Subject: Outdoor advertising airship

Hello,

We run outdoor promotions at fairs, sports grounds and open days. We want our own remote-controlled helium blimp, 7 m long, to fly over visitors and carry a camera. We would take about 60 a year. Price matters, but this is working equipment for trained crews: a middle-priced product, not a toy.

It must lift 2.2 kg of camera gear on a standard 1/4-20 tripod screw, and also fly without it. We fill with ordinary 98% helium near sea level, on days up to 25 °C. We fly to 100 m, and the gas may warm or cool by 15 °C after filling. We don't fly in rain.

Sites are tight. It has to take off and land vertically, hover, and turn on the spot. We need 35 km/h in still air, work in winds up to 8 m/s, and an hour's flying at an easy 20 km/h on one charge.

Safety decides whether organisers let us in:
- with the power off it must sink gently, never drift away;
- if the radio signal is lost, the propellers must stop;
- the rudders and elevators must stay live if one battery fails;
- ground crew must be able to cut the power by hand, without tools;
- people and lines must be kept off the blade tips.

Ready to fly, it should stand by itself on flat ground and pass a hall door 3 m high and 2.5 m wide. Deflated, it travels in a van, so no rigid unit may be longer than 1.6 m.

Later we may fix a light or small sign on top, on an area of about 800 by 300 mm, with its lead kept tidy.

Regards,
Events equipment purchasing

**Design reasoning**

## What has to float

The ship comes to about 13.1 kg with ropes and cables, so 15.3 kg with the camera. Pure helium at 15 °C lifts 1.056 kg/m³, and 98% gas at 25 °C lifts 1.0. A hull of 14.95 m³ therefore lifts 15.8 to 14.95 kg. Loaded, the ship is 0.5 kg light on the cool day and 0.35 kg heavy on the warm one; ballast brings it to 1.2 kg heavy on either, which the propellers carry at a hover.

At 7 m long that volume needs a diameter of 2,076 mm. A hull 1.9 m across holds 14.95 × (1.9/2.076)² = 12.5 m³ and lifts 13.2 kg at best: the ship and no camera.

## Choices that set the layout

| Question | Chosen | Alternative | Why it loses |
|---|---|---|---|
| Gas warming and climb | Skin that stretches | Ballonet with fan | ±18 K needs about 13% of the hull, 1.9 m³; half full of air it costs about 1 kg of lift |
| Vertical flight | Two propellers on a tilting tube | Fixed propellers and elevators | Elevators do nothing at a hover |
| Turning on the spot | Reversible propeller in the lower fin | One main propeller alone | 22 N × 0.45 m = 10 N m, but it also drives the ship ahead |
| Fins | Foam frames under film | Solid foam panels | Tail mass counts twice: 100 g at station 6,000 asks for about 106 g of nose ballast |
| Holding the gondola | Hook-and-loop and six ropes | Hook-and-loop alone | It can peel from an edge |

## A skin without a relief valve

The skin is 0.1 mm polyurethane film on stretch tricot, 140 g/m² off the roll. It thins from 0.28 to about 0.25 mm as it stretches, and 36 m² of hull takes about 33 m² of it, 4.6 kg before laps. Working pressure is 400 Pa. At the widest girth the tension is 0.0004 × 1,038 = 0.415 N/mm round the hull and about half that lengthwise. With a stiffness of 3.3 N/mm and a Poisson's ratio of 0.5 the girth grows (0.415 − 0.5 × 0.21)/3.3 = 9%. The gores are made smaller by that much.

The stretch limits the pressure change to an estimated 9 Pa a kelvin. A 100 m climb drops the outside air by 1,200 Pa, which acts like 3.4 K of warming. With the 15 K asked for, that is 18.4 K, inside the 210 to 580 Pa estimated for 20 K either way. A skin that hardly stretched would see nearly 350 Pa a kelvin.

At 35 km/h the air presses on the nose with 58 Pa, well under 210 Pa, so the nose needs no battens.

## Thrust and tilt

Each 15-inch propeller gives up to 22 N, an estimate to be tested. Both point anywhere from straight down to up and astern, 270° in all.

The 20 × 1 mm cross tube carries 22 N × 404 mm = 8.9 N m at each bearing. That moment continues to the gear's pin holes, the weakest section, where it gives 42 MPa against about 240 MPa yield for 6061-T6. The holes' edges treble that to 126 MPa, or ±63 MPa about a mean of 63 as the throttle works; in fatigue the alloy bears about 97 × (1 − 63/310) = ±77 MPa there. With one motor running, the nearer 6804 bearing sees 22 × 495/91 = 120 N.

The thrust lines cross the tube's axis, so the tilt drive mainly lifts the pods' forward weight: about 0.3 kg each at 35 mm, 0.2 N m for both. The servo gives 3.2 N m through 1:1 gears of module 1. At full torque the teeth carry 3.2/0.02 = 160 N.

The guard rings stand 20 mm outside the blades. Their outer edge, 229 mm in radius and 43 mm ahead of the tube, swings 233 mm from the tube's axis and leaves 47 mm over the floor.

## Tail

Each flap is 260 × 600 mm. At 35 km/h and full throw it sees about 58 Pa × 0.156 m² = 9 N. Taken at mid-chord, 133 mm from the hinge, that is at most about 1.2 N m. Its servo gives 3.2 N m at 7.4 V, and an estimated 2.5 N m at the end of the longest lead, through equal 30 mm levers.

The tail propeller's 5 N acts 2.8 m behind the centre of buoyancy: 14 N m for turning at a hover.

The frames are 12 mm foam with carbon strips on both faces. Four ropes brace each fin.

## Gondola and balance

Two side plates, 80 mm apart, and five cross bars make an open frame under a formed cover. The camera sits at the front of the battery tray, at station 1,990. Loaded, the centre of mass is (13.1 × 3,440 + 2.2 × 1,990)/15.3 = 3,232 mm, 12 mm behind the centre of buoyancy. Without the camera, pockets at stations 600 and 4,570 take up to about 2.4 and 1.5 kg of steel shot.

## Pieces at 60 ships a year

| Pieces | Material | Process and what it asks |
|---|---|---|
| Gores, end caps, ballast pockets | Fabric (coated or film-backed) | Stretched over a form, trimmed; 20 mm welded laps between gores |
| Patches, doublers, keepers | Coated fabric | Cut flat; patches and doublers take the hull's curve, keepers are bent over a form |
| Cover | ABS | Thermoformed; 6° draft, rounded edges |
| Side plates, tray; deck | 6061-T6; 5052-H32 | Laser-cut, flat |
| Skids, guard arms | 7075-T6 | Laser-cut, flat |
| Cross bars, cross tube | 6061-T6 | Sawn, drilled in jigs; bars tapped, tube ground to fit its bearings |
| Bearing housings, collars, spinners | 6061-T6 | Turned |
| Tilt gears | 7075-T6 and brass C360 | Turned, hobbed |
| Motor mounts | 6061-T6 | Milled |
| Arches, ribs, rings, horns, rope clips | PA12 | Powder printed; no moulds to pay off |
| Fin and flap frames; skins | Foam; PET film | Routed with 3 mm corners; cut flat |
| Pushrods | Stainless 304 | Bent wire |

Flat-cut gores would need no form, but the pattern is over 7 m long and our cutting table is 4 m. The forms are the heaviest tooling in the job.

Motors, propellers, servos, controllers, radio, packs, valves, zips, bearings and carbon strip are bought.

## Power and leads

A 22.2 V, 8 Ah pack feeds the main motors, and an 11.1 V, 4 Ah pack the tail motor. Both feed the regulator for receiver and servos. The sockets differ, one on each side, so the packs can't be swapped.

The harness runs along the belly under welded keepers and in clips on the lower fin. The tail motor has its own 2.5 mm² pair: 8 m out and back is 0.055 Ω, which loses 0.8 V at 14.5 A. Each pod's leads are clamped to the frame, and a slack loop beyond the clamp takes the tilt.

## Building and servicing it

1. Weld fittings to single gores while they lie flat, then join the gores and caps.
2. Inflate with air and stick on the hook-and-loop.
3. Build the side plates with bearings and servo, join them round the cross tube, then add pods, tray, legs, deck and cover.
4. Cover the fins; add hinges, horns and servos.
5. On site, fill the hull, press on and rope the fins and then the gondola, strap in the packs and trim.

A flap servo unscrews with its cradle. The board's fuses are reached through the side plates' windows.

## Check against the brief

- **Length 7 m:** met, 7.00 m.
- **Door 3 × 2.5 m:** met, 2.66 m high and 2.21 m wide over the fins' rope eyes.
- **Rigid units under 1.6 m:** met; the gondola is 1.36 m over its rings, a fin with flap 1.34 m long.
- **2.2 kg on a 1/4-20 screw:** met on estimated mass, the grilles not counted; 0.35 kg heavy at 25 °C before ballast, so they must weigh well under 1.2 − 0.35 = 0.85 kg. The screw stands in the tray with 9.5 − 2.5 − 2 = 5 mm of thread for the camera. Loose, it would be lost whenever the ship flies without one, so a thin nylon nut then holds it against a rubber washer stuck under the tray. The nut comes off to fit the camera, and the washer grips the screw meanwhile.
- **15 °C swing, 100 m:** pressure stays within 210 to 580 Pa by calculation, but strength isn't shown: skin and welds must hold about 0.6 N/mm when warm. That, creep of the skin and helium loss are to be tested.
- **Vertical flight, hover, turning:** 44 N upward against 12 N when trimmed 1.2 kg heavy, or about 21 N if the gas then cools by 15 K. Lift of 21 N acts 0.94 m ahead of the centre of buoyancy and raises the nose with 20 N m, less the 12 N × 1.19 m = 14 N m of shot trimmed over the skids' front end; handling to be tested.
- **35 km/h, 8 m/s wind:** the speed is probably missed, the wind to be tested. With a drag coefficient of 0.06 on volume^⅔, drag at 35 km/h is 58 × 6.1 × 0.06 = 21 N. Static thrust is 44 N but falls with speed: 5.5 inches of pitch at 6,500 rpm advance 15 m/s, so at 9.7 m/s only about 44 × (1 − 9.7/15) = 16 N is left. A coarser propeller within the motors' 22 A must be worked out. At 8 m/s about 21 N is left against 14 N of drag.
- **One hour at 20 km/h:** to be tested, and missed if the propellers carry all the heaviness. The main pack holds 178 Wh, and drag of 7 N asks for about 100 W. Full throttle empties it in ten minutes, about 1,070 W for 44 N. With 12 N to hold up as well, the propellers push √(12² + 7²) = 14 N and take about 1,070 × (14/44)^1.5 = 190 W, which lasts 56 minutes; with 21 N it is 28. So the hull, flown nose up, must carry most of it; the angle and drag this takes must be worked out.
- **Sinks without power:** met, except that "gently" isn't shown, when ballasted 1.2 kg heavy at the gas's flying temperature. If the gas alone then warms by 15 K, the hull grows by 14.95 × 15/288 = 0.78 m³ and lifts about 0.9 kg more. A ship 0.8 kg heavy would drift away; 1.2 kg leaves it over 0.2 kg heavy, and crews must trim again in strong sun. Without the camera this takes up to 15.8 + 1.2 − 13.1 = 3.9 kg of ballast. It is steel shot, because the front pocket needs 2.4 kg and its 1.3 litres of sand would weigh only about 2 kg. The propellers then carry up to 21 N instead of 17, so flying time and sinking speed must be tested at that weight, the speed after a sum from the hull's broadside drag.
- **Signal loss:** fail-safe zeroes the throttles; to be tested on each ship.
- **One battery lost:** met, all servos stay live: either pack feeds the regulator, and the flap servos at full throw take 4 × 1.1 = 4.4 A of its 12 A. Without the main pack only the tail propeller pushes.
- **Hand cut-off:** met, by pulling two plugs. They lie between the main propellers, about 160 mm inboard of the rings, so hands must keep clear of the open discs until these are closed as the next line asks.
- **Blade tips:** guarded all round on all three propellers, so met from the side. The discs are open front and back, so there it is missed: a grille must close both faces of each, too fine for fingers to reach a blade, and every loose rope end needs a knot too thick to pass it. The main rings' edges stand only 6 mm beyond the blades, so the mesh, its distance from them and a frame too stiff to be pressed into them have to be worked out together. The grilles' mass and the thrust they cost at 35 km/h have to be tested.
- **Stands alone:** to be tested, and not level. Trimmed 1.2 kg heavy, its 12 N would act 0.89 m behind the flat part of the skids, 11 N m, and bring the lower fin down on the floor. So the front pocket holds enough of the shot to bring the heaviness over the front end of that flat part, 0.3 m further forward. If the gas then cools by 15 K, 9 N × 0.89 m − 12 N × 0.3 m = 4.4 N m is left. Against it stand 146 N of lift × 1.55 m − 167 N of weight × an estimated 0.97 m = 64 N m a radian, so the tail sinks by about 4°. The fin, 0.46 m up and 4.2 m behind the skids, touches at 6°; its clearance has to be tested. A guard ring touches at about 10° of roll.
- **Top fitting:** met, a 950 × 360 mm pad and a lead sleeve.
- **60 a year, middle price:** not costed; parts, forms and labour must be priced before release.

Weak spots still open:
- Thrust acts 1.27 m below the hull's axis, so full throttle from rest gives a nose-up moment of 44 × 1.27 = 56 N m. Against 167 × (1.55 − 0.97) = 97 N m a radian that is over 30°, so a limit on how fast the throttle opens must be worked out and set in the radio.
- The tilt servo's 270° leaves no spare travel; the tilt range must shrink or the servo turn further.
- The electrics aren't sealed against rain, in which the buyer doesn't fly.

The model that follows still has open discs, and loose rope ends without their thick knots. I won't release it until the grilles and the coarser propellers are worked in; the shot's place in the front pocket can be settled at the standing test.

design.py (build123d, millimetres) builds the pieces and their assembly, and ends with product, the parts list, where each made piece names the folder of its shop programs. Part 1 of 3:

FILE: design.py
"""Remote-controlled helium airship, 7 m: envelope, gondola with two tilting propellers, and a cross tail."""
import functools
import math

from build123d import *


# ---- Envelope. Stations are measured aft of the nose, angles round the hull from the top toward port.
HULL_ARCS = [(350, 55), (1150, 30), (3200, 12), (6500, 0), (12500, -14), (4500, -28), (650, -50)]  # radius, slope where it ends; the tail's tip closes the outline
# The skin is polyether polyurethane film, 0.1 thick and glossy side out, on a backing of stretch nylon tricot: 0.28 thick and 140 g/m2 in all.
# They are cut small by their stretch, 9% at the widest, so the hull has its drawn size at its working pressure.
# The stretch takes up the weather at 9 Pa a kelvin (210 to 580 Pa over 20 K either way), so there is no ballonet or relief valve.
FILM, CAP_FILM = 0.25, 0.3  # the gores as stretched; the caps
FILM_STIFFNESS, FILM_POISSON, PRESSURE = 3.3, 0.5, 0.0004  # N/mm: film and backing together, at 10% stretch; MPa: the working 400 Pa
GORES, LAP = 8, 20
CAP_SINK = FILM / 2  # the welding bar squeezes a cap into the outer gores, and so down on to the inner ones
GORE_SLOPES, CAP_SLOPES = (65, -61), (62, -55)  # the outline's slope where gores and caps end
PATCH_D, PATCH_T = 70, 0.5
PATCH_FIRST, PATCH_PITCH, PATCH_COUNT, ROW_ANGLE = 1215, 490, 9, 47
MOORING_X, HANDLING_X, BRACE_X = 330, 990, 6400
EYE_BASE, EYE_BORE, EYE_WIRE, EYE_UP = 32, 12, 4, 8
PAD_X, PAD_L, PAD_W, LOOP_T, HOOK_T = 2020, 950, 360, 1, 1.2
BELLY_PAD_X = 1800  # far enough forward for the full payload to balance the tail without ballast
SLEEVE_X, SLEEVE_W, LIGHT_T = (3030, 4980), 80, 0.3  # a lead sleeve along the top, empty and flat
STRIP_X, STRIP_W, HOOK_W = 5210, 48, 25
DOUBLER, DOUBLER_T = 250, 0.5
FRONT_X, REAR_X, REAR_ANGLE, TOP_UP_X = 1350, 4570, 14, 6585
# Each valve's flap is gathered toward a peak over the cap, and has a hem along its starboard edge.
# A gather is given by the place where it meets the flap's edge, and by its height there over the doubler.
FLAP_HEM, GATHER_R, GATHER_EYE = 12, 1.5, 9
FRONT_FLAP = dict(peak=(-14, 0, 18), hem=((16, -40), 100), gathers=[
    (20, 100, 0), (54, 100, 15), (80, 100, 6), (80, 62, 13), (80, 26, 1), (80, -6, 9), (80, -44, 1), (80, -100, 9), (44, -100, 1), (16, -100, 10), (-14, -100, 1),
    (-50, -100, 12), (-84, -100, 1), (-84, -56, 12), (-84, -26, 3), (-84, 6, 12), (-84, 40, 4), (-76, 100, 16)])
REAR_FLAP = dict(peak=(-12, 14, 19), hem=((36, -30), 110), gathers=[
    (40, 110, 0), (110, 110, 12), (110, 66, 1), (110, 40, 12), (110, 4, 1), (110, -36, 7), (110, -74, 1), (110, -110, 14), (58, -110, 1), (26, -110, 10), (-8, -110, 1),
    (-46, -110, 14), (-76, -110, 1), (-110, -110, 12), (-110, -58, 1), (-110, -22, 9), (-110, 14, 1), (-110, 52, 11), (-110, 110, 1), (-72, 110, 6)])
VALVE_FLANGE, VALVE_NECK, VALVE_THREAD, VALVE_BORE, VALVE_CURVE = 80, 46, 36, 30, 915
VALVE_H, VALVE_SCREW, VALVE_DEEP = 4, 9, 19  # a recessed valve: its seat over the skin, the length of the cap's thread, its depth in the hull
SEAL_BORE, SEAL_CORD, SEAL_ROOM = 38, 2.5, 2
TAIL_PATCH_X, TAIL_PATCH, TOP_UP_FLANGE, TOP_UP_NECK = 6510, (230, 170), 36, 14
POCKET_X, POCKET_ANGLE, POCKET = 600, 13, dict(side=280, dome=130, depth=66, thick=PATCH_T)  # each holds 1.3 litres or more below its mouth
FRONT_MOUTH, REAR_MOUTH, MOUTH_LEAN = 180, 56, 52  # each mouth lies along its pocket's highest edge: degrees from aft, and from the crown
MOUTH_W, MOUTH_HALF, ZIP_W, ZIP_CHAIN, ZIP_HALF = 12, 37, 32, 6, 46  # the halves: degrees to either side
KEEPER_L, KEEPER_W, KEEPER_H, KEEPER_TOP, KEEPER_SLOPE, KEEPER_BEND = 64, 20, 12, 18, 55, 4  # passes the harness plug
KEEPER_XS, KEEPER_SAG, BRANCH_SAG = range(2880, 5200, 320), 0.15, 0.08  # the last two: how far the hull falls away under its feet, across and along
BRANCH_X = 6070  # where the servo leads go round the hull and through the fins, well ahead of the hinges

# ---- Gondola. Its sizes are measured from the middle of the tilt tube.
TILT_X, TILT_Z, DROP = 2280, 280, 235  # station, height over the floor, depth under the belly
TILT_RANGE = [-90, 180]
HALF_GAP, PLATE_T, TOP_Z, BOTTOM_Z, BAR = 40, 2, 130, -62, 10
TOP_BARS, BOTTOM_BARS, BAR_BOLT_Y, BAR_THREAD = (-165, 25), (-230, 25), 18, 10
PLATE_OUTLINE = [(-245, BOTTOM_Z), (45, BOTTOM_Z), (45, TOP_Z), (-185, TOP_Z), (-245, 0)]
PLATE_WINDOWS = [[(-232, -44), (-135, -44), (-196, 46)], [(-118, -46), (-62, 42), (-178, 42)], [(-102, -46), (-50, -46), (-50, 36)],
                 [(-140, 54), (-44, 54), (-44, 114), (-140, 114)], [(-34, 62), (31, 62), (31, 114), (-34, 114)]]  # fuses and lamp lie behind the last two
WINDOW_R, LEAD_CORNER = 6, PLATE_WINDOWS[3][1]  # the leads leave the frame at this corner
# Neither pack's plug enters the other's socket.
SYSTEM_SOCKET = dict(at=(-168, 96), w=16, h=8.2, bolts=25, pins=7.2, plug=14)  # XT60 panel socket
MAIN_SOCKET = dict(at=(-168, 70), w=21, h=10.5, bolts=32, pins=11, plug=18)  # XT90 panel socket
M3_CLEAR = 3.4
COVER_X, COVER_W, COVER_NOSE, COVER_DRAFT, COVER_WALL, COVER_EDGE, RIM = (-450, 130), 184, 70, 6, 1.2, 20, 24
COVER_FOOT, CHIN, CHIN_X, CHIN_R = -70, 148, (-310, -245), 50
STAY_XS, STAY_Z, STAY_D = (-270, -40), 45, 8
RIB_H, RIB_WEB, RIB_SOLE, RIB_SOLE_T, RIB_RISE, RIB_BOSS = 20, 4, 18, 1.5, 42, 10  # across the cover's floor, over each top bar
WASHER_D, WASHER_T = 9, 0.8  # ISO 7093 M3
# The deck hangs under the top bars, parts down; its y runs to port.
DECK_X, DECK_W, DECK_T, POST_H = (-178, 82), 78, 1.5, 8
BOARD_X, BOARD_L, BOARD_W, BOARD_T, BOARD_R, BOARD_INSET = -70, 150, 72, 1.6, 3, 4.5
XT60, XT30 = -3.6, 2.5  # how far along y the plus pin stands from a power plug's middle
BOARD_PLUGS = {"main pack": (-63, -14, XT60), "port drive": (-44, -14, XT60), "starboard drive": (-13.5, -14, XT60), "system pack": (-63, 14, XT30), "tail drive": (-44, 14, XT30),
               "regulator": (23, 0, 2.75), "harness": (60, 20, 0), "receiver": (60, 4, 0), "tilt servo": (48, -8, 0), "port signal": (58, -8, 0), "starboard signal": (68, -8, 0)}
RECEIVER, RECEIVER_AT, REGULATOR, REGULATOR_AT = (46, 30, 14), (56, 23), (46, 22, 12), (56, -25)
HARNESS_D, TAIL_LEAD_D, BRANCH_D, HARNESS_CLIP = 6, 3.5, 3.6, (68, -3)
HARNESS_GRIP, LEAD_GRIP, CLIP_BASE = (16, HARNESS_D + 2 * TAIL_LEAD_D + 1, HARNESS_D), (12, 11, BRANCH_D), 2  # flat clips: length, and the opening's width and height
P_CLIP_AT, P_CLIP_D, P_CLIP_W, P_CLIP_T, P_CLIP_BEND, P_CLIP_SCREW, P_CLIP_END = (-62, 41), 6, 10, 1.2, 1, 11, 16  # anchors a pod's leads, in line with the middle of the tilt's range
M4_CLEAR, EDGE_GUARD, EDGE_GUARD_T, EDGE_GUARD_DEEP = 4.5, (42, 36), 1, 4  # the guard runs so far along the sill and up the jamb of the leads' window
TRAY_X, TRAY_W, TRAY_T, PAYLOAD_X = (-320, 38), 78, 2.5, -290
CAMERA_SCREW, CAMERA_WASHER = (9.5, 6.35, 9.5, 4.76), (20, 6.35, 2)  # 1/4-20 x 3/8: length, thread, head, key; the washer's outside, bore as fitted, thickness
CAMERA_NUT = (CAMERA_SCREW[1], 11.1, 4, 4)  # thin and plain; it comes off to fit the camera
MAIN_PACK, SYSTEM_PACK, PACK_X, PACK_PAD = (173, 59, 63), (114, 59, 22), -134, (150, 56, 2)
STRAP_XS, STRAP_W, STRAP_T = (-174, -94), 20, 1.5
ARCH_FLAT, ARCH_R, ARCH_CROWN, ARCH_DEEP, ARCH_W, FOOT_L, FOOT_BOLTS = 30, 140, 22, 12, 14, 24, 12
SKID_X, SKID_H, SKID_T, SKID_RISE, SKID_EYE = (-350, 145), 22, 3, 16, 18
ROPE_D, ROPE_PATCHES = 2.5, ((0, 0), (0, 1), (1, 4))  # the skid's end and the patch of the lower row that each rope joins
TUBE_D, TUBE_WALL, TUBE_PLAY, MOTOR_Y, TUBE_OVER = 20, 1, 0.03, 450, 28  # ground under size by its play
BEARING_D, BEARING_W, INNER_RING, OUTER_RING, SEAT_D = 32, 7, 23.8, 24.6, 31.98  # 6804, and its N7 seat
HOUSING_D, SPIGOT_D, SHOULDER_D, HOUSING_PCD = 50, 35, 30, 43
COLLAR_D, COLLAR_W, COLLAR_NOSE, COLLAR_SLIT, COLLAR_SCREW = 36, 9, 23.4, 1.5, (14, 5, 5)  # the last: the seat of the screw's head
MODULE, TEETH, BACKLASH = 1, 40, 0.08
WHEEL_W, HUB_D, HUB_L, WHEEL_Y, PIN_D, PIN_L, PINION_W = 7, 26, 10, 28, 3, 24, 5
DISC_D, DISC_TOP, DISC_T, DISC_PILOT, DISC_PCD = 20, 17.4, 3, 8, 14  # 25-tooth disc horn
# Standard servo: case, ears, hole pitches, top and bottom from the ears' underside, shaft from the case's end
SERVO_L, SERVO_W, SERVO_EARS, SERVO_EAR_T, SERVO_HX, SERVO_HY, SERVO_UP, SERVO_DOWN, SERVO_AX = 40.4, 20, 54.5, 2.5, 49.5, 10, 10, 26.7, 10.1
SERVO_COLLAR, SPLINE_D = 11.6, 5.9
SERVO_CORES = [(-1.3, "orange plastic"), (0, "red plastic"), (1.3, "brown plastic")]  # signal, plus, minus

# ---- Propeller pods. From the tube's axis under the motor: z along the thrust, y outboard.
MOUNT_W, MOUNT_Y, MOUNT_Z, LUG_R, LUG_T, LUG_BOLT_R, LUG_BOLT_Z = 34, (-22, 20), (-13.5, 13), 40, 6, 33, 6.5
ARM_ANGLE, ARM_T, ARM_ROOT, ARM_H = 30, 3, 26, 22
MAIN_MOTOR = dict(d=46.4, base=39.9, stator=40, stack=10, holes=(25, 25), deep=4, seat=18, stud=18)  # 4010
TAIL_MOTOR = dict(d=27.9, base=25.6, stator=22, stack=12, holes=(16, 19), deep=3.5, seat=12, stud=16)  # 2212
MOTOR_H, STUD_D, MAIN_HUB, TAIL_HUB = 25, 6, 10, 8
MAIN_BLADE = [(7, 12, 5, 20), (30, 22, 4, 30), (65, 36, 3.6, 19), (120, 34, 2.8, 10.5), (170, 24, 2, 7.5), (190, 12, 1.2, 6.5)]  # radius, chord, thickness, angle: 15 x 5.5
TAIL_BLADE = [(6, 8, 4, 20), (22, 14, 3, 33), (48, 20, 2.4, 21), (82, 18, 1.8, 12.5), (101, 8, 1, 10)]  # 8 x 4.5
SPINNER_D, SPINNER_L, SPINNER_LAND, SPINNER_TIP, SPINNER_TAP, SPINNER_DRILL, TOMMY_Z = 16, 26, 9, 3, 9.5, 12, 17
RING_R, RING_WALL, RING_H, RING_RIB = 210, 2, 24, (17, 2)  # a T section 20 clear of the blades: a push of 100 N takes up half of that
EAR_L, EAR_T, EAR_BOLT_R, EAR_BOLT_Z = 16, 2.6, 219, 7
CLAMP_D, CLAMP_LUG, CLAMP_BOLT_Z = 28, 5.5, -18
ESC, ESC_Y, ESC_TIES, LEAD_TIES, LEAD_BUNDLE = (26, 56, 10), -120, (-136, -104), (-305, -255), (11, 3.2)

# ---- Tail. A fin is drawn flat: x aft of the hinge line, y out from the hull's axis.
HINGE_X, FIN_ROOT_X, FIN_TIP, FIN_TIP_X, FIN_CORNER = 6320, 5240, 1090, -740, 80
FOAM_T, SKIN_T, MEMBER, HINGE_MEMBER, HINGE_GAP = 12, 0.036, 20, 32, 6
BAY_R = 3  # the router's corner in bays and windows
FLAP_ROOT, FLAP_CHORD, FLAP_CORNER, FLAP_RANGE = 490, 260, 75, [-45, 45]
HINGE_YS, HINGE_HOLE, HINGE_DEEP = (540, 830, 1040), 4.5, 25
CAP_W, CAP_T, CARBON = 6, 0.8, 0.00155  # pultruded carbon strip, and the grams in a cubic millimetre of it
STRIPS = {"Spar strip": 550, "Front strip": 330, "Root strip": 680, "Cross strip": 680, "Stub strip": 170, "Rib strip": 280, "Horn strip": 135}
FIN_SPAR, FIN_FRONT, FIN_ROOT, FIN_CROSS = ((-18, 505), 90), ((-630, 1055), 255), ((-24, 715), 180), ((-26, 726), 151)  # start and direction of each strip
STUBS = (0, 475)  # along the cross strip's line, to either side of the tail propeller
FLAP_SPAR, FLAP_RIBS = ((14, 505), 90), [((24, 796), 42), ((24, 784), -42)]
SERVO_AT, LINK_R, LINK_Z, LINK_T, ROD_D, ROD_BEND, ROD_OVER, ROD_UNDER, ROD_FLOAT = (-150, 640), 30, 14.6, 3, 3, 4.5, 4.5, 6, 0.5
HORN_PAD, HORN_T, HORN_POST, HORN_HOLE = (6, 70, 26), 2.4, 6, 6.5  # the first: from and to aft of the hinge line, width
HORN_POSTS = [(x, y) for x in (24, 63) for y in (-8.5, 8.5)]
CRADLE_T, CRADLE_LAP, CRADLE_BOSS, CRADLE_SCREW, PLUG_AT, HARNESS_PLUG_X = 1.6, 12, 7, (24.5, -15.5), (-160, 574), 5960
CLIP_XS, CLIP_W, CLIP_DEEP, CLIP_WALL, CLIP_EYE, CLIP_HOLE = (-624, -22), 30, 24, 1.5, 7, 11
FAN_AT, FAN_HOLE, SPIDER_ANGLES, TAIL_ESC, TAIL_ESC_AT = (-290, 880), 262, (30, 150, 270), (44, 22, 9), (-84, 880)
MOTOR_PLUG_AT, CAPACITORS, CAPACITORS_AT = (-160, 688), (26, 34, 12), (-50, 832)
LEAD_WAY, LEAD_WAY_D, LEAD_LAND = (BRANCH_X - HINGE_X, 597), 14, 20  # passes a servo plug through the fin's root
ROOT_CLIP_XS, BRANCH_CLIP_X, PLUG_CLIP = range(5290, 5900, 190), 6006, 34  # stations along the lower fin's root; the last: ahead of a plug's middle
POST_X, RISER_CLIP_Y, STRUT_TIES, PHASE_D = -280, 782, (32, 76), 1.8
SPIDER_D, SPIDER_T, STRUT_D, STRUT_L, STRUT_R, STRUT_SLOPE, STRUT_SEAT = 40, 5, 5, 130, 20, 10, 12

SIDES = (-1, 1)  # port, starboard
ON_Z = (Align.CENTER, Align.CENTER, Align.MIN)
UNDER_Z = (Align.CENTER, Align.CENTER, Align.MAX)


def sin(degrees):
    return math.sin(math.radians(degrees))


def cos(degrees):
    return math.cos(math.radians(degrees))


def polar(radius, degrees):
    return radius * cos(degrees), radius * sin(degrees)


def middle(span):
    return (span[0] + span[1]) / 2


def length(span):
    return span[1] - span[0]


@functools.cache
def hull_arcs():
    """Centre, radius and the slopes at both ends of each arc of the outline, from nose to tail."""
    arcs, x, r, fore = [], 0, 0, 90
    for radius, aft in HULL_ARCS:
        cx, cr = x + radius * sin(fore), r - radius * cos(fore)
        arcs.append((cx, cr, radius, fore, aft))
        x, r, fore = cx - radius * sin(aft), cr + radius * cos(aft), aft
    tip = r / cos(fore)
    return arcs + [(x + tip * sin(fore), 0, tip, fore, -90)]


def hull_point(slope, lift=0):
    cx, cr, radius, _, _ = next(arc for arc in hull_arcs() if slope >= arc[4])
    return cx - (radius + lift) * sin(slope), cr + (radius + lift) * cos(slope)


def hull_slope(x):
    cx, _, radius, _, _ = next(arc for arc in hull_arcs() if x <= arc[0] - arc[2] * sin(arc[4]))
    return math.degrees(math.asin((cx - x) / radius))


def girth_radius(x):
    """The radius to which the skin curves across the hull at a station."""
    return hull_point(hull_slope(x))[1] / cos(hull_slope(x))


def meridian(lift, fore, aft):
    """The outline between two slopes, lifted off the hull, as three points for each arc."""
    spans = [(min(a, fore), max(b, aft)) for _, _, _, a, b in hull_arcs()]
    return [[hull_point(s, lift) for s in (a, (a + b) / 2, b)] for a, b in spans if a > b]


def station(x, lift=0):
    """The place on top of the hull at a station: x aft along the skin, z square to it."""
    along, out = hull_point(hull_slope(x), lift)
    return Pos(along, 0, out) * Rot(0, -hull_slope(x), 0)


def layer(under, over, fore, aft, half=180):
    """A layer on top of the hull between two lifts and two slopes, half degrees to either side."""
    with BuildPart() as band:
        with BuildSketch(Plane.XY.rotated((90 - half, 0, 0))):
            with BuildLine():
                for arc in meridian(under, fore, aft) + meridian(over, fore, aft):
                    ThreePointArc(*arc)
                for slope in (fore, aft):
                    Line(hull_point(slope, under), hull_point(slope, over))
            make_face()
        revolve(axis=Axis.X, revolution_arc=2 * half)
    return band.part


def layer_at(place, x, under, over, reach):
    """The layer round a station, seen from a piece's own place."""
    return layer(under, over, hull_slope(x - reach), hull_slope(x + reach), 20).moved(place.inverse())


HULL_R = hull_point(0)[1]
AXIS_Z = TILT_Z + DROP + HULL_R
PATCH_XS = [PATCH_FIRST + k * PATCH_PITCH for k in range(PATCH_COUNT)]
QUARTERS, DIAGONALS = (0, 90, 180, 270), (45, 135, 225, 315)
ROW_ANGLES = (ROW_ANGLE, 180 - ROW_ANGLE, 180 + ROW_ANGLE, 360 - ROW_ANGLE)
VALVES = [(FRONT_X, 0), (REAR_X, REAR_ANGLE)]
GORE_HOLES = [(x, angle, VALVE_NECK + 1) for x, angle in VALVES] + [(TOP_UP_X, 0, TOP_UP_NECK + 1)]
TAIL_PATCH_AHEAD = (TOP_UP_X - TAIL_PATCH_X) / cos(hull_slope(TOP_UP_X))  # its middle from the valve, along the skin
POCKET_CENTRE = Pos(0, 0, POCKET["depth"] - POCKET["dome"])
COVER_PLACE = Pos(TILT_X, 0, HULL_R)
SERVO_MID = SERVO_AX - SERVO_L / 2
SERVO_HOLES = [(SERVO_MID + i * SERVO_HX / 2, j * SERVO_HY / 2) for i in (-1, 1) for j in (-1, 1)]
BOARD_HOLES = [(i * (BOARD_L / 2 - BOARD_INSET), j * (BOARD_W / 2 - BOARD_INSET)) for i in (-1, 1) for j in (-1, 1)] + [(0, 0)]
CENTRES = MODULE * TEETH
TRACK = ARCH_FLAT + ARCH_R
DECK_BOLTS = [(x, y) for x in TOP_BARS for y in (-BAR_BOLT_Y, BAR_BOLT_Y)]
TRAY_Z = BOTTOM_Z + BAR
PACK_ZS = (TRAY_Z + TRAY_T + PACK_PAD[2], TRAY_Z - PACK_PAD[2] - SYSTEM_PACK[2])
PACK_STOP = (PACK_X + MAIN_PACK[0] / 2 + PACK_PAD[2] + BAR / 2, PACK_ZS[0] + MAIN_PACK[2] / 2)  # a cross bar that keeps the main pack off the tilt gears
PROP_Z = MOUNT_Z[1] + MOTOR_H
RING_Z = PROP_Z + MAIN_HUB / 2
FIN_FACE = FOAM_T / 2 + SKIN_T
SPIDER_Z = TAIL_HUB / 2 + MOTOR_H
STRUT_PLACE = Pos(STRUT_R, 0, SPIDER_Z + SPIDER_T) * Rot(0, 90 + STRUT_SLOPE, 0)


# ---------------------------------------------------------------- envelope

def gore(lift):
    """One of eight panels, with half a lap on each edge. It is drawn as the gas stretches it."""
    half, reach = 180 / GORES, 1.3 * HULL_R
    apex = LAP / 2 / sin(half)
    with BuildPart() as panel:
        add(layer(lift - FILM, lift, *GORE_SLOPES, half + 8))
        with BuildSketch(Plane.YZ):
            Polygon((0, -apex), (reach * sin(half), reach * cos(half) - apex), (-reach * sin(half), reach * cos(half) - apex), align=None)
        extrude(amount=hull_point(-90)[0], mode=Mode.INTERSECT)
    return panel.part


def make_inner_gore():
    return gore(-FILM)


@functools.cache
def make_outer_gore():
    return gore(0)


def make_valve_gore():
    with BuildPart() as panel:
        add(make_outer_gore())
        for x, angle, d in GORE_HOLES:
            with Locations(Rot(angle, 0, 0) * station(x)):
                Cylinder(d / 2, 20, mode=Mode.SUBTRACT)
    return panel.part


def make_nose_cap():
    return layer(-CAP_SINK, CAP_FILM - CAP_SINK, 90, CAP_SLOPES[0])


def make_tail_cap():
    return layer(-CAP_SINK, CAP_FILM - CAP_SINK, CAP_SLOPES[1], -90)


def make_patch():
    """A limp disc of coated fabric that takes the hull's curve; drawn flat"""
    with BuildPart() as disc:
        Cylinder(PATCH_D / 2, PATCH_T, align=ON_Z)
    return disc.part


def make_tie_eye():
    with BuildPart() as eye:
        Cone(EYE_BASE / 2, EYE_BASE / 2 - 4, 3, align=ON_Z)
        with BuildSketch(Plane.XZ):
            with Locations((0, EYE_UP + 1)):
                Circle(EYE_BORE / 2 + EYE_WIRE / 2 + 0.5)
                Circle(EYE_BORE / 2 - 0.5, mode=Mode.SUBTRACT)
        extrude(amount=EYE_WIRE / 2, both=True)
    return eye.part


def tape(x, under, over, long, wide):
    """A rectangle of tape or film that lies on the hull, about its middle at station x."""
    with BuildPart() as piece:
        add(layer_at(station(x), x, under, over, long / 2 + 20))
        Box(long, wide, 400, mode=Mode.INTERSECT)
    return piece.part


def make_gondola_pad():
    return tape(BELLY_PAD_X + PAD_L / 2, 0, LOOP_T, PAD_L, PAD_W)


def make_top_pad():
    return tape(PAD_X + PAD_L / 2, 0, LOOP_T, PAD_L, PAD_W)


def make_lead_sleeve():
    """A limp strip, welded down along both edges; drawn flat across"""
    fore, aft = map(hull_slope, SLEEVE_X)
    with BuildPart() as strip:
        with BuildSketch(Plane.XZ):
            with BuildLine():
                for lift in (0, LIGHT_T):
                    ThreePointArc(*[hull_point(slope, lift) for slope in (fore, (fore + aft) / 2, aft)])
                for slope in (fore, aft):
                    Line(hull_point(slope), hull_point(slope, LIGHT_T))
            make_face()
        extrude(amount=SLEEVE_W / 2, both=True)
    return strip.part


def fin_tape(start, under, over, wide):
    with BuildPart() as strip:
        add(layer(under, over, hull_slope(start), hull_slope(HINGE_X), 6))
        Box(3 * HINGE_X, wide, 3 * HULL_R, mode=Mode.INTERSECT)
    return strip.part


def make_fin_strip():
    return fin_tape(STRIP_X, 0, LOOP_T, STRIP_W)


def make_fin_hook_tape():
    return fin_tape(FIN_ROOT_X, LOOP_T, LOOP_T + HOOK_T, HOOK_W)


def doubler(x, size, thick, bore, ahead=0):
    """A limp rectangle round a valve's hole. It is cut flat and takes the hull's girth; drawn straight along the hull"""
    radius, (long, wide) = girth_radius(x), size
    half = math.degrees(wide / 2 / radius)
    with BuildPart() as patch:
        with BuildSketch(Plane(Pos(0, 0, -radius) * Rot(90 - half, 0, 0))):
            with Locations((-ahead, radius + thick / 2)):
                Rectangle(long, thick)
        revolve(axis=Axis((0, 0, -radius), (1, 0, 0)), revolution_arc=2 * half)
        Cylinder(bore / 2, 20, mode=Mode.SUBTRACT)
    return patch.part


def make_front_doubler():
    return doubler(FRONT_X, (DOUBLER, DOUBLER), DOUBLER_T, VALVE_NECK + 1)


def make_rear_doubler():
    return doubler(REAR_X, (DOUBLER, DOUBLER), DOUBLER_T, VALVE_NECK + 1)


def make_valve_patch():
    return doubler(TOP_UP_X, TAIL_PATCH, PATCH_T, TOP_UP_NECK + 1, TAIL_PATCH_AHEAD)


def flap_creases(x, size):
    """Both ends of each crease of a valve's flap: the hem, then once round the eye at its peak, to a slit beside the hem."""
    radius, peak, (hem_xs, hem_y) = girth_radius(x) + DOUBLER_T, Vector(size["peak"]), size["hem"]
    over_doubler = lambda along, across, high=0: Vector(along, across, math.sqrt(radius ** 2 - across ** 2) - radius + high)
    tips = [over_doubler(*gather) for gather in size["gathers"]]
    return [[over_doubler(along, hem_y + out) for along in hem_xs] for out in (FLAP_HEM, 0)] + [[tip, peak + (tip - peak).normalized() * GATHER_EYE] for tip in tips]


def gathers(creases):
    """The flat panels between creases, each as four corners and its normal, and the angle by which each crease folds up."""
    normals = [(e - a).cross(c - b).normalized() for (a, b), (c, e) in zip(creases, creases[1:])]
    angles = [0, *(math.degrees(math.atan2(m.cross(n).dot((b - a).normalized()), m.dot(n))) for m, n, (a, b) in zip(normals, normals[1:], creases[1:])), 0]
    panels = []
    for k, normal in enumerate(normals):
        corners = []
        for (a, b), angle, toward in ((creases[k], angles[k], 1), (creases[k + 1], angles[k + 1], -1)):
            setback = normal.cross(b - a).normalized() * toward * (GATHER_R + LIGHT_T * (angle > 0)) * math.tan(math.radians(abs(angle) / 2))
            corners += [a + setback, b + setback][::-toward]
        panels.append((corners, normal))
    return panels, angles[1:-1]


def valve_flap(creases):
    """Light fabric, cut flat and gathered. It is welded down along its hem only, so that it folds back off the valve's cap."""
    panels, angles = gathers(creases)
    with BuildPart() as flap:
        for (corners, normal), angle in zip(panels, [*angles, 0]):
            extrude(Face(Wire.make_polygon(corners)), amount=LIGHT_T, dir=normal)
            if angle:
                a, b = corners[2:]
                centre = a + normal * (GATHER_R + LIGHT_T if angle > 0 else -GATHER_R)
                section = Face(Wire.make_polygon([a, b, b + normal * LIGHT_T, a + normal * LIGHT_T]))
                revolve(section, axis=Axis(centre, (b - a) * angle), revolution_arc=abs(angle))
    return flap.part


def make_front_valve_flap():
    return valve_flap(flap_creases(FRONT_X, FRONT_FLAP))


def make_rear_valve_flap():
    return valve_flap(flap_creases(REAR_X, REAR_FLAP))


def blister(x, lift, size):
    """A square of fabric that lies on the hull, with a dome in its middle."""
    centre = Pos(0, 0, size["depth"] - size["dome"])
    with BuildPart() as piece:
        with Locations(centre):
            Sphere(size["dome"] + size["thick"], arc_size1=math.degrees(math.asin(1 - (size["depth"] + 15) / size["dome"])), align=None)
        add(layer_at(station(x), x, -100, lift, size["side"]), mode=Mode.SUBTRACT)
        add(tape(x, lift, lift + size["thick"], size["side"], size["side"]))
        with Locations(centre):
            Sphere(size["dome"], rotation=(0, 90, 0), mode=Mode.SUBTRACT)
    return piece.part


def pocket_mouth(toward):
    with BuildSketch() as mouth:
        with BuildLine(mode=Mode.PRIVATE) as lip:
            CenterArc((0, 0), POCKET["dome"] * sin(MOUTH_LEAN), toward - MOUTH_HALF, 2 * MOUTH_HALF)
        SlotArc(lip.edge(), MOUTH_W * cos(MOUTH_LEAN))
    return mouth.sketch


def pocket(x, toward):
    """A pouch for bags of ballast, welded all round. Its mouth runs along its upper edge, so the bags stay in when the zip is open."""
    with BuildPart() as pouch:
        add(blister(x, 0, POCKET))
        extrude(pocket_mouth(toward), amount=POCKET["dome"], dir=(0, 0, 1), mode=Mode.SUBTRACT)
    return pouch.part


def make_front_pocket():
    return pocket(POCKET_X, FRONT_MOUTH)


def make_rear_pocket():
    return pocket(REAR_X, REAR_MOUTH)


def make_pocket_zip():
    """Drawn shut over a mouth on +x, about the centre of the pocket's dome."""
    under = POCKET["dome"] + PATCH_T
    with BuildPart() as fastener:
        with BuildSketch(Plane.XZ.rotated((0, 0, -ZIP_HALF))):
            Circle(under + PATCH_T)
            Rectangle(ZIP_W, 2 * under, rotation=-MOUTH_LEAN, align=(Align.CENTER, Align.MIN), mode=Mode.INTERSECT)
            Rectangle(ZIP_CHAIN, under + 2, rotation=-MOUTH_LEAN, align=(Align.CENTER, Align.MIN))
            Circle(under, mode=Mode.SUBTRACT)
        revolve(axis=Axis.Z, revolution_arc=2 * ZIP_HALF)
        with Locations(Rot(0, 0, 3 - MOUTH_HALF) * Rot(0, MOUTH_LEAN, 0) * Pos(0, 0, under + 1)):
            Box(10, 14, 4, align=ON_Z)  # slider
            with Locations((0, 12, 3)):
                Box(7, 24, 1.2, align=ON_Z)
    return fastener.part


def make_harness_keeper():
    """A strip of film with a hump for the harness, welded down at both ends."""
    half = [(KEEPER_TOP / 2, KEEPER_H), (KEEPER_TOP / 2 + KEEPER_H * cos(KEEPER_SLOPE) / sin(KEEPER_SLOPE), 0), (KEEPER_L / 2, 0)]
    with BuildPart() as loop:
        with BuildSketch(Plane.YZ.shift_origin((0, 0, PATCH_T / 2))):
            with BuildLine():
                FilletPolyline(*[(-y, z) for y, z in reversed(half)], *half, radius=KEEPER_BEND)
            trace(line_width=PATCH_T)
        extrude(amount=KEEPER_W / 2, both=True)
    return loop.part


def make_valve_body():
    with BuildPart() as body:
        with BuildSketch(Plane.XZ):
            Polygon((VALVE_BORE / 2, -VALVE_DEEP), (VALVE_NECK / 2, -VALVE_DEEP), (VALVE_NECK / 2, -1.5), (VALVE_FLANGE / 2, -1.5), (VALVE_FLANGE / 2, 1), (VALVE_NECK / 2 + 3, 3),
                    (VALVE_NECK / 2 + 2, VALVE_H), (VALVE_THREAD / 2, VALVE_H), (VALVE_THREAD / 2, -VALVE_SCREW), (VALVE_BORE / 2, -VALVE_SCREW), align=None)
        revolve(axis=Axis.Z)
        with BuildPart(mode=Mode.SUBTRACT):  # the flange takes the hull's girth
            with Locations((0, 0, -VALVE_CURVE)):
                Cylinder(VALVE_CURVE, 2 * VALVE_FLANGE, rotation=(0, 90, 0))
            Cylinder(VALVE_NECK / 2, 3 * VALVE_DEEP, mode=Mode.SUBTRACT)
    return body.part


def make_valve_cap():
    with BuildPart() as cap:
        Cylinder(VALVE_NECK / 2 + 3, 6, align=ON_Z)
        with PolarLocations(VALVE_NECK / 2 + 5, 10):
            Cylinder(3, 6, align=ON_Z, mode=Mode.SUBTRACT)
        Cylinder(SEAL_BORE / 2 + SEAL_CORD + 0.7, SEAL_ROOM, align=ON_Z, mode=Mode.SUBTRACT)  # groove of the O-ring
        Cylinder(SEAL_BORE / 2, SEAL_ROOM, align=ON_Z)
        Cylinder(VALVE_THREAD / 2, VALVE_SCREW, align=UNDER_Z)
        Cylinder(VALVE_BORE / 2, VALVE_SCREW, align=UNDER_Z, mode=Mode.SUBTRACT)
    return cap.part


def make_valve_seal():
    with BuildPart() as ring:
        Torus((SEAL_BORE + SEAL_CORD) / 2, SEAL_CORD / 2)
    return ring.part


def make_top_up_valve():
    with BuildPart() as valve:
        Cone(TOP_UP_FLANGE / 2, TOP_UP_FLANGE / 2 - 3, 1.5, align=ON_Z)
        with Locations((0, 0, -5)):
            Cylinder(TOP_UP_NECK / 2, 19, align=ON_Z)
            Cylinder(TOP_UP_NECK / 2 - 2.5, 12, align=ON_Z, mode=Mode.SUBTRACT)
        with Locations((0, 0, 14)):
            Cylinder(TOP_UP_NECK / 2 + 2, 2.5, align=ON_Z)  # stopper
    return valve.part


# ---------------------------------------------------------------- gondola

def cover_plan(grow):
    with BuildSketch() as plan:
        with Locations((middle(COVER_X), 0)):
            RectangleRounded(length(COVER_X) + 2 * grow, COVER_W + 2 * grow, COVER_NOSE + grow)
    return plan.sketch


def cover_body(wall):
    """The cover's tub as a solid, bottom up: a flat floor over the frame and a deeper chin ahead of it."""
    floor, fore, aft = DROP - TOP_Z - wall, COVER_X[0] - 10, COVER_X[1] + 10
    shift = wall * math.tan(math.atan2(CHIN - DROP + TOP_Z, length(CHIN_X)) / 2)
    with BuildPart() as tub:
        extrude(cover_plan(-wall).moved(Pos(0, 0, COVER_FOOT)), amount=CHIN - COVER_FOOT + 10, taper=COVER_DRAFT)
        with BuildSketch(Plane.XZ) as side:
            Polygon((fore, COVER_FOOT), (aft, COVER_FOOT), (aft, floor), (CHIN_X[1] - shift, floor), (CHIN_X[0] - shift, CHIN - wall), (fore, CHIN - wall), align=None)
            fillet([v for v in side.vertices() if abs(v.X - CHIN_X[0] + shift) < 0.01], CHIN_R - wall)
            fillet([v for v in side.vertices() if abs(v.X - CHIN_X[1] + shift) < 0.01], CHIN_R + wall)
        extrude(amount=COVER_W, both=True, mode=Mode.INTERSECT)
        fillet([e for e in tub.edges() if min((e @ 0).Z, (e @ 1).Z) > floor - 0.1 and (e.center() - Vector(e.center().X, 0, e.center().Z)).length > 1], COVER_EDGE - wall)
    return tub.part


def rim_layer(under, over):
    with BuildPart() as rim:
        add(layer_at(COVER_PLACE, TILT_X + middle(COVER_X), under, over, length(COVER_X) / 2 + 2 * RIM))
        extrude(cover_plan(RIM), amount=200, both=True, mode=Mode.INTERSECT)
    return rim.part


STAY_HALF = COVER_W / 2 - (STAY_Z - COVER_FOOT) * sin(COVER_DRAFT) / cos(COVER_DRAFT)
STAY_ENDS = [Pos(0, side * STAY_HALF, 0) * Rot(side * (COVER_DRAFT - 90), 0, 0) for side in SIDES]  # on the flank's outside, z square to it
STAY_SCREWS = [Pos(x, 0, STAY_Z) * end for x in STAY_XS for end in STAY_ENDS]
COVER_HOLES = [Pos(x, y, DROP - TOP_Z) for x, y in DECK_BOLTS] + STAY_SCREWS


def make_cover():
    seat = LOOP_T + HOOK_T
    with BuildPart() as cover:
        add(cover_body(0))
        add(rim_layer(-80, seat), mode=Mode.SUBTRACT)
        add(rim_layer(seat, seat + COVER_WALL))
        add(cover_body(COVER_WALL), mode=Mode.SUBTRACT)
        with Locations(*COVER_HOLES):
            Cylinder(M3_CLEAR / 2, 10, mode=Mode.SUBTRACT)
    return cover.part


def make_cover_stay():
    """Holds the cover's thin flanks apart."""
    with BuildPart() as stay:
        Cylinder(STAY_D / 2, COVER_W, rotation=(90, 0, 0))
        with Locations(*[end * Pos(0, 0, -COVER_WALL * cos(COVER_DRAFT)) for end in STAY_ENDS]):
            Box(2 * STAY_D, 2 * STAY_D, COVER_W, align=ON_Z, mode=Mode.SUBTRACT)
            Cylinder(1.15, 10, align=UNDER_Z, mode=Mode.SUBTRACT)
    return stay.part


def tub_section(inset, rise):
    """Across the inside of the cover, about the middle of its floor and inset from its skin, up to a height."""
    half = lambda up: COVER_W / 2 - COVER_WALL - inset - (DROP - TOP_Z - COVER_WALL - COVER_FOOT - up) * sin(COVER_DRAFT) / cos(COVER_DRAFT)
    with BuildSketch() as section:
        Polygon((-half(inset), inset), (half(inset), inset), (half(RIB_RISE), RIB_RISE), (-half(RIB_RISE), RIB_RISE), align=None)
        fillet(section.vertices().group_by(Axis.Y)[0], COVER_EDGE - COVER_WALL - inset)
        Rectangle(COVER_W, rise, align=(Align.CENTER, Align.MIN), mode=Mode.INTERSECT)
    return Plane.YZ * section.sketch


def make_floor_rib():
    """Bonded into the cover. It takes two of the frame's bolts, and hands their load on to both flanks: 0.6 mm and 5 MPa under the loaded frame."""
    with BuildPart() as rib:
        extrude(tub_section(0, RIB_RISE), amount=RIB_SOLE / 2, both=True)
        extrude(tub_section(RIB_SOLE_T, RIB_RISE), amount=RIB_SOLE, both=True, mode=Mode.SUBTRACT)
        extrude(tub_section(0, RIB_H), amount=RIB_WEB / 2, both=True)
        with GridLocations(0, 2 * BAR_BOLT_Y, 1, 2):
            Cylinder(RIB_BOSS / 2, RIB_H, align=ON_Z)
            Hole(M3_CLEAR / 2)
    return rib.part


def make_rim_hook_tape():
    with BuildPart() as hook:
        add(rim_layer(LOOP_T, LOOP_T + HOOK_T))
        extrude(cover_plan(0), amount=200, both=True, mode=Mode.SUBTRACT)
    return hook.part


def make_side_plate():
    with BuildPart() as plate:
        with BuildSketch() as outline:
            Polygon(*PLATE_OUTLINE, align=None)
            fillet(outline.vertices(), 8)
            for corners in PLATE_WINDOWS:
                with BuildSketch(mode=Mode.SUBTRACT) as window:
                    Polygon(*corners, align=None)
                    fillet(window.vertices(), WINDOW_R)
            Circle(SPIGOT_D / 2 + 0.1, mode=Mode.SUBTRACT)
            with Locations((SERVO_MID, CENTRES)):
                RectangleRounded(SERVO_L + 0.5, SERVO_W + 0.5, 0.6, mode=Mode.SUBTRACT)
            for socket in (SYSTEM_SOCKET, MAIN_SOCKET):  # one plate serves either side
                with Locations(socket["at"]):
                    RectangleRounded(socket["w"] + 0.4, socket["h"] + 0.4, 0.6, mode=Mode.SUBTRACT)
                    with GridLocations(socket["bolts"], 0, 2, 1):
                        Circle(M3_CLEAR / 2, mode=Mode.SUBTRACT)
            with PolarLocations(HOUSING_PCD / 2, 4, 45):
                Circle(M3_CLEAR / 2, mode=Mode.SUBTRACT)
            with Locations(*bar_places(), *[(x, CENTRES + y) for x, y in SERVO_HOLES]):
                Circle(M3_CLEAR / 2, mode=Mode.SUBTRACT)
            with Locations((P_CLIP_AT[0] + P_CLIP_SCREW, P_CLIP_AT[1])):
                Circle(M4_CLEAR / 2, mode=Mode.SUBTRACT)
        extrude(amount=PLATE_T)
    return plate.part


def bar_places():
    return [(x, TOP_Z - BAR / 2) for x in TOP_BARS] + [(x, BOTTOM_Z + BAR / 2) for x in BOTTOM_BARS] + [PACK_STOP]


def make_cross_bar():
    with BuildPart() as bar:
        Box(BAR, 2 * HALF_GAP, BAR)
        with GridLocations(0, 2 * BAR_BOLT_Y, 1, 2):
            Hole(M3_CLEAR / 2)
        for side in (-1, 1):
            with Locations(Pos(0, side * HALF_GAP, 0) * Rot(-90 * side, 0, 0)):
                Cylinder(1.5, BAR_THREAD, align=UNDER_Z, mode=Mode.SUBTRACT)  # M3
                Cylinder(1.25, BAR_THREAD + 2, align=UNDER_Z, mode=Mode.SUBTRACT)
    return bar.part


def make_deck():
    with BuildPart() as deck:
        with BuildSketch():
            with Locations((middle(DECK_X), 0)):
                RectangleRounded(length(DECK_X), DECK_W, 8)
            with Locations(*DECK_BOLTS):
                Circle(M3_CLEAR / 2, mode=Mode.SUBTRACT)
            with Locations((BOARD_X, 0)):
                with GridLocations(BOARD_L / 2 - BOARD_INSET, 0, 2, 1):
                    RectangleRounded(BOARD_L / 2 - 18, BOARD_W - 14, 10, mode=Mode.SUBTRACT)
                with Locations(*BOARD_HOLES):
                    Circle(2.1, mode=Mode.SUBTRACT)  # clinch standoffs
        extrude(amount=DECK_T)
    return deck.part


def make_battery_tray():
    with BuildPart() as tray:
        with BuildSketch():
            with Locations((middle(TRAY_X), 0)):
                RectangleRounded(length(TRAY_X), TRAY_W, 10)
            with Locations(*[(x, y) for x in BOTTOM_BARS for y in (-BAR_BOLT_Y, BAR_BOLT_Y)]):
                Circle(M3_CLEAR / 2, mode=Mode.SUBTRACT)
            with Locations(*[(x, side * (MAIN_PACK[1] + STRAP_T + 1) / 2) for x in STRAP_XS for side in (-1, 1)]):
                RectangleRounded(STRAP_W + 1, STRAP_T + 1, 0.5, mode=Mode.SUBTRACT)
            with Locations((PACK_X, 0)):
                with GridLocations(52, 0, 3, 1):
                    Circle(14, mode=Mode.SUBTRACT)
            with Locations((-14, 0)):
                Circle(24, mode=Mode.SUBTRACT)
            with Locations((PAYLOAD_X, 0)):
                Circle(3.3, mode=Mode.SUBTRACT)  # 1/4-20 camera screw
                with GridLocations(0, 48, 1, 2):
                    SlotOverall(36, 8, mode=Mode.SUBTRACT)
        extrude(amount=TRAY_T)
    return tray.part


def make_pack_pad():
    """Keeps a pack's soft pouch off the tray."""
    with BuildPart() as pad:
        with BuildSketch():
            RectangleRounded(*PACK_PAD[:2], 5)
        extrude(amount=PACK_PAD[2])
    return pad.part


def make_stop_pad():
    """Faces the bar that the main pack is pushed home against."""
    with BuildPart() as pad:
        with BuildSketch():
            RectangleRounded(BAR, PACK_PAD[1], 2)
        extrude(amount=PACK_PAD[2])
    return pad.part


def make_arch():
    """A pair of landing legs that deepen toward the crown, where the ropes' pull bends them most; drawn about the middle of its top face."""
    sole, inner = -TILT_Z - BOTTOM_Z + 3, ARCH_R - ARCH_DEEP
    with BuildPart() as arch:
        with BuildSketch(Plane.YZ) as outer:
            with Locations((0, sole / 2)):
                Rectangle(2 * TRACK, -sole)
            fillet(outer.vertices().group_by(Axis.Y)[-1], ARCH_R)
            with BuildSketch(mode=Mode.SUBTRACT) as opening:
                with Locations((0, sole / 2 - ARCH_CROWN)):
                    Rectangle(2 * (TRACK - ARCH_DEEP), -sole)
                fillet(opening.vertices().group_by(Axis.Y)[-1], inner)
        extrude(amount=ARCH_W / 2, both=True)
        fillet([e for e in arch.edges() if abs(e.center().X) > ARCH_W / 2 - 0.1 and e.center().Z > sole + 1], 2)
        with Locations(*[(0, side * (TRACK - ARCH_DEEP / 2), sole) for side in (-1, 1)]):
            Box(FOOT_L, ARCH_DEEP, SKID_H, align=ON_Z)
        with GridLocations(0, 2 * BAR_BOLT_Y, 1, 2):
            Hole(M3_CLEAR / 2)
        with Locations(*[Pos(x, 0, sole - 3 + SKID_H / 2) * Rot(90, 0, 0) for x in (-FOOT_BOLTS / 2, FOOT_BOLTS / 2)]):
            Cylinder(M3_CLEAR / 2, 3 * TRACK, mode=Mode.SUBTRACT)
    return arch.part


def make_skid():
    with BuildPart() as skid:
        with BuildSketch():
            with Locations((middle(BOTTOM_BARS), SKID_H / 2)):
                SlotCenterToCenter(length(BOTTOM_BARS) + 2 * FOOT_L, SKID_H)
            for x, end in zip((BOTTOM_BARS[0] - FOOT_L, BOTTOM_BARS[1] + FOOT_L), SKID_X):
                knee, tip = Vector(x, SKID_H / 2), Vector(end, SKID_H / 2 + SKID_RISE)
                SlotCenterPoint((knee + tip) / 2, tip, SKID_H - 0.2)
                with Locations(tip):
                    Circle(SKID_EYE / 2 + 6)
                    Circle(SKID_EYE / 2, mode=Mode.SUBTRACT)  # rope eye
                for a, b in ((0.12, 0.34), (0.52, 0.74)):
                    SlotCenterPoint(knee + (tip - knee) * (a + b) / 2, knee + (tip - knee) * b, 10, mode=Mode.SUBTRACT)
            with Locations((middle(BOTTOM_BARS), SKID_H / 2)):
                with GridLocations(19, 0, 11, 1):
                    Circle(5.5, mode=Mode.SUBTRACT)
            with Locations(*[(x, SKID_H / 2) for x in BOTTOM_BARS]):
                with GridLocations(FOOT_BOLTS, 0, 2, 1):
                    Circle(M3_CLEAR / 2, mode=Mode.SUBTRACT)
        extrude(amount=SKID_T / 2, both=True)
    return skid.part


TUBE_END = MOTOR_Y + TUBE_OVER
PIN_Y = WHEEL_Y - WHEEL_W - HUB_L / 2
TUBE_HOLES = [side * MOTOR_Y + k * MAIN_MOTOR["holes"][1] / 2 for side in (-1, 1) for k in (-1, 1)]


def make_cross_tube():
    with BuildPart() as tube:
        with BuildSketch(Plane.XZ):
            Circle((TUBE_D - TUBE_PLAY) / 2)
            Circle(TUBE_D / 2 - TUBE_WALL, mode=Mode.SUBTRACT)
        extrude(amount=TUBE_END, both=True)
        with Locations(*[Pos(0, y, 0) * Rot(0, 90, 0) for y in TUBE_HOLES]):
            Cylinder(1.6, 2 * TUBE_D, mode=Mode.SUBTRACT)
        with Locations(Pos(0, PIN_Y, 0) * Rot(0, 90, 0)):
            Cylinder(PIN_D / 2, 2 * TUBE_D, mode=Mode.SUBTRACT)
    return tube.part


def make_bearing_housing():
    with BuildPart() as housing:
        Cylinder(HOUSING_D / 2, BEARING_W, align=ON_Z)
        Cylinder(SPIGOT_D / 2, PLATE_T, align=UNDER_Z)
        Cylinder(SHOULDER_D / 2, 3 * BEARING_W, mode=Mode.SUBTRACT)
        Cylinder(SEAT_D / 2, BEARING_W, align=ON_Z, mode=Mode.SUBTRACT)
        chamfer(housing.edges().group_by(Axis.Z)[-1] + housing.edges().group_by(Axis.Z)[0].sort_by(SortBy.RADIUS)[-1:], 0.4)
        with PolarLocations(HOUSING_PCD / 2, 4, 45):
            Hole(1.5)  # M3
    return housing.part

def make_collar():
    with BuildPart() as collar:
        Cylinder(COLLAR_NOSE / 2, 1, align=ON_Z)  # bears on the inner ring only
        with Locations((0, 0, 1)):
            Cylinder(COLLAR_D / 2, COLLAR_W - 1, align=ON_Z)
        Hole(TUBE_D / 2)
        chamfer(collar.edges().group_by(Axis.Z)[-1], 0.4)
        Box(COLLAR_D, COLLAR_SLIT, 3 * COLLAR_W, align=(Align.MIN, Align.CENTER, Align.CENTER), mode=Mode.SUBTRACT)
        with Locations(Pos(*COLLAR_SCREW) * Rot(-90, 0, 0)):
            Cylinder(3, COLLAR_D, align=ON_Z, mode=Mode.SUBTRACT)
            Box(6, 6, COLLAR_D, align=(Align.MIN, Align.CENTER, Align.MIN), mode=Mode.SUBTRACT)
            Cylinder(M3_CLEAR / 2, COLLAR_SCREW[1], align=UNDER_Z, mode=Mode.SUBTRACT)
            Cylinder(1.5, COLLAR_D, align=UNDER_Z, mode=Mode.SUBTRACT)  # M3
    return collar.part


def gear_outline():
    """Involute teeth of 20 degrees, the first on +x."""
    pitch = MODULE * TEETH / 2
    base, root, tip = pitch * cos(20), pitch - 1.25 * MODULE, pitch + MODULE

    def half(radius):
        roll = math.acos(base / max(radius, base))
        return math.degrees((math.pi * MODULE / 2 - BACKLASH) / 2 / pitch + math.tan(math.radians(20)) - math.radians(20) - math.tan(roll) + roll)

    with BuildSketch() as teeth:
        with BuildLine():
            for k in range(TEETH):
                at, step = 360 * k / TEETH, 360 / TEETH
                for side in (-1, 1):
                    ThreePointArc(*[polar(r, at + side * half(r)) for r in (root, pitch, tip)])
                ThreePointArc(*[polar(tip, at + side * half(tip)) for side in (-1, 0, 1)])
                ThreePointArc(polar(root, at + half(root)), polar(root, at + step / 2), polar(root, at + step - half(root)))
        make_face()
    return teeth.sketch


def make_tilt_wheel():
    with BuildPart() as wheel:
        extrude(gear_outline(), amount=WHEEL_W)
        Cylinder(HUB_D / 2, WHEEL_W + HUB_L, align=ON_Z)
        Hole(TUBE_D / 2)
        chamfer(wheel.edges().group_by(Axis.Z)[-1], 0.4)
        with Locations(Pos(0, 0, WHEEL_W + HUB_L / 2) * Rot(0, 90, 0)):
            Cylinder(PIN_D / 2, 2 * HUB_D, mode=Mode.SUBTRACT)
    return wheel.part


def make_tilt_pinion():
    with BuildPart() as pinion:
        extrude(gear_outline(), amount=PINION_W)
        Hole(DISC_PILOT / 2)
        with PolarLocations(DISC_PCD / 2, 4):
            Hole(1.6)
    return pinion.part


def make_power_board():
    with BuildPart() as board:
        with BuildSketch():
            RectangleRounded(BOARD_L, BOARD_W, BOARD_R)
            with Locations(*BOARD_HOLES):
                Circle(1.6, mode=Mode.SUBTRACT)
        extrude(amount=BOARD_T)
    return board.part


# ---------------------------------------------------------------- propeller pods

def motor_holes(motor):
    across, along = motor["holes"]
    return [(across / 2, 0), (-across / 2, 0), (0, along / 2), (0, -along / 2)]


def lug_point(radius, aside):
    return radius * cos(ARM_ANGLE) - aside * sin(ARM_ANGLE), radius * sin(ARM_ANGLE) + aside * cos(ARM_ANGLE)


def lug_screws(aside):
    """Places of the four arm screws, z pointing out of the lugs, aside from the arms' middle planes."""
    return [Rot(0, 0, 90 - side * (90 - ARM_ANGLE)) * Pos(LUG_BOLT_R, side * aside, z) * Rot(90 * side, 0, 0) for side in (1, -1) for z in (-LUG_BOLT_Z, LUG_BOLT_Z)]


def mount_outline():
    near, far = ARM_T / 2, ARM_T / 2 + LUG_T
    half = [(MOUNT_W / 2, MOUNT_Y[0]), lug_point((MOUNT_W / 2 + near * sin(ARM_ANGLE)) / cos(ARM_ANGLE), near), lug_point(LUG_R, near), lug_point(LUG_R, far),
            lug_point((MOUNT_Y[1] - far * cos(ARM_ANGLE)) / sin(ARM_ANGLE), far)]
    with BuildSketch() as outline:
        Polygon(*half, *[(-x, y) for x, y in reversed(half)], align=None)
        for corners, radius in (((half[1], half[4]), 5.5), ((half[0],), 3), ((half[2], half[3]), 1)):
            fillet([v for v in outline.vertices() if any(math.dist((abs(v.X), v.Y), c) < 0.01 for c in corners)], radius)
    return outline.sketch


def make_motor_mount():
    with BuildPart() as mount:
        extrude(mount_outline().moved(Pos(0, 0, MOUNT_Z[0])), amount=length(MOUNT_Z))
        Cylinder(TUBE_D / 2, 3 * MOUNT_W, rotation=(90, 0, 0), mode=Mode.SUBTRACT)
        Cylinder(4.5, MOUNT_W, align=ON_Z, mode=Mode.SUBTRACT)  # clears the shaft's end
        with Locations(*motor_holes(MAIN_MOTOR)):
            Hole(1.6)
        with Locations(*lug_screws(ARM_T / 2)):
            Cylinder(1.5, LUG_T + 0.5, align=UNDER_Z, mode=Mode.SUBTRACT)  # M3
    return mount.part


def make_guard_arm():
    end, top, knee = RING_R + EAR_L, RING_Z + RING_H / 2, 14
    with BuildPart() as arm:
        with BuildSketch() as outline:
            Polygon((ARM_ROOT, -ARM_H / 2), (LUG_R + 10, -ARM_H / 2), (end, knee - 6), (end, top), (RING_R, top), (RING_R, knee + 6), (LUG_R + 10, ARM_H / 2), (ARM_ROOT, ARM_H / 2), align=None)
            fillet([v for v in outline.vertices() if v.X > LUG_R and v.Y < top - 1], 8)
            with Locations(*[(LUG_R + 22 + 17 * k, 1.1 + 1.5 * k) for k in range(8)]):
                Circle(3.5, mode=Mode.SUBTRACT)
            with Locations(*[(LUG_BOLT_R, k * LUG_BOLT_Z) for k in (-1, 1)], *[(EAR_BOLT_R, RING_Z + k * EAR_BOLT_Z) for k in (-1, 1)]):
                Circle(M3_CLEAR / 2, mode=Mode.SUBTRACT)
        extrude(amount=ARM_T / 2, both=True)
    return arm.part


def make_guard_ring():
    """A third of a ring from +x on, with an ear at each end."""
    ends = [Rot(0, 0, a) for a in (0, 120)]
    with BuildPart() as ring:
        with BuildSketch(Plane.XZ) as section:
            with Locations((RING_R, 0)):
                Rectangle(RING_WALL, RING_H, align=(Align.MIN, Align.CENTER))
                Rectangle(RING_WALL + RING_RIB[0], RING_RIB[1], align=(Align.MIN, Align.CENTER))
            fillet(section.vertices(), 0.6)
        revolve(axis=Axis.Z, revolution_arc=120)
        with Locations(*[end * Pos(RING_R, 0) for end in ends]):
            Box(3 * EAR_L, ARM_T + EAR_T, 2 * RING_H, mode=Mode.SUBTRACT)
        with BuildSketch():
            with Locations(*[end * Pos(RING_R - 0.5, side * (ARM_T + EAR_T) / 2) for end, side in zip(ends, (1, -1))]):
                Rectangle(RING_WALL + RING_RIB[0] + 0.5, EAR_T, align=(Align.MIN, Align.CENTER))
        extrude(amount=RING_H / 2, both=True)
        with Locations(*[end * Pos(EAR_BOLT_R, 0, k * EAR_BOLT_Z) * Rot(90, 0, 0) for end in ends for k in (-1, 1)]):
            Cylinder(M3_CLEAR / 2, 6 * EAR_T, mode=Mode.SUBTRACT)
    return ring.part


def make_guard_post():
    """A slit clamp on the tube, with a blade that stands between two of the ring's ears."""
    with BuildPart() as post:
        with BuildSketch(Plane.XZ):
            Circle(CLAMP_D / 2)
            Polygon((-8, 0), (8, 0), (4, RING_Z - RING_H / 2 - 0.5), (-4, RING_Z - RING_H / 2 - 0.5), align=None)
            Rectangle(ARM_T, RING_Z + RING_H / 2, align=(Align.CENTER, Align.MIN))
            Rectangle(2 * CLAMP_LUG, 5 - CLAMP_BOLT_Z, align=(Align.CENTER, Align.MAX))
            Circle(TUBE_D / 2 + 0.05, mode=Mode.SUBTRACT)
            Rectangle(1.5, CLAMP_D, align=(Align.CENTER, Align.MAX), mode=Mode.SUBTRACT)
        extrude(amount=EAR_L / 2, both=True)
        with Locations(*[Pos(0, RING_R + EAR_L / 2 - EAR_BOLT_R, RING_Z + k * EAR_BOLT_Z) * Rot(0, 90, 0) for k in (-1, 1)], Pos(0, 0, CLAMP_BOLT_Z) * Rot(0, 90, 0)):
            Cylinder(M3_CLEAR / 2, CLAMP_D, mode=Mode.SUBTRACT)
    return post.part


def spinner_arcs():
    """The nose of a spinner, as (radius, height): a flank that leaves the land, and the ball at its tip."""
    side, rise = SPINNER_D / 2 - SPINNER_TIP, SPINNER_L - SPINNER_TIP - SPINNER_LAND
    flank = (side ** 2 + rise ** 2) / (2 * side)
    turn = math.degrees(math.asin(rise / flank))
    on_flank = [(side - flank + (flank + SPINNER_TIP) * cos(a), SPINNER_LAND + (flank + SPINNER_TIP) * sin(a)) for a in (0, turn / 2, turn)]
    return on_flank, [(SPINNER_TIP * cos(a), SPINNER_L - SPINNER_TIP + SPINNER_TIP * sin(a)) for a in (turn, (turn + 90) / 2, 90)]


def make_spinner():
    with BuildPart() as spinner:
        with BuildSketch(Plane.XZ):
            with BuildLine():
                Polyline((0, SPINNER_L), (0, 0), (SPINNER_D / 2 - 0.4, 0), (SPINNER_D / 2, 0.4), (SPINNER_D / 2, SPINNER_LAND))
                for arc in spinner_arcs():
                    ThreePointArc(*arc)
            make_face()
        revolve(axis=Axis.Z)
        Cylinder(STUD_D / 2, SPINNER_TAP, align=ON_Z, mode=Mode.SUBTRACT)  # M6
        Cylinder(2.5, SPINNER_DRILL, align=ON_Z, mode=Mode.SUBTRACT)
        with Locations(Pos(0, 0, TOMMY_Z) * Rot(0, 90, 0)):
            Cylinder(1.5, SPINNER_D, mode=Mode.SUBTRACT)  # for a tommy bar
    return spinner.part


# ---------------------------------------------------------------- tail

FIN_NOSE = Vector(hull_point(hull_slope(FIN_ROOT_X), LOOP_T + HOOK_T)) + Vector(-HINGE_X, 12)
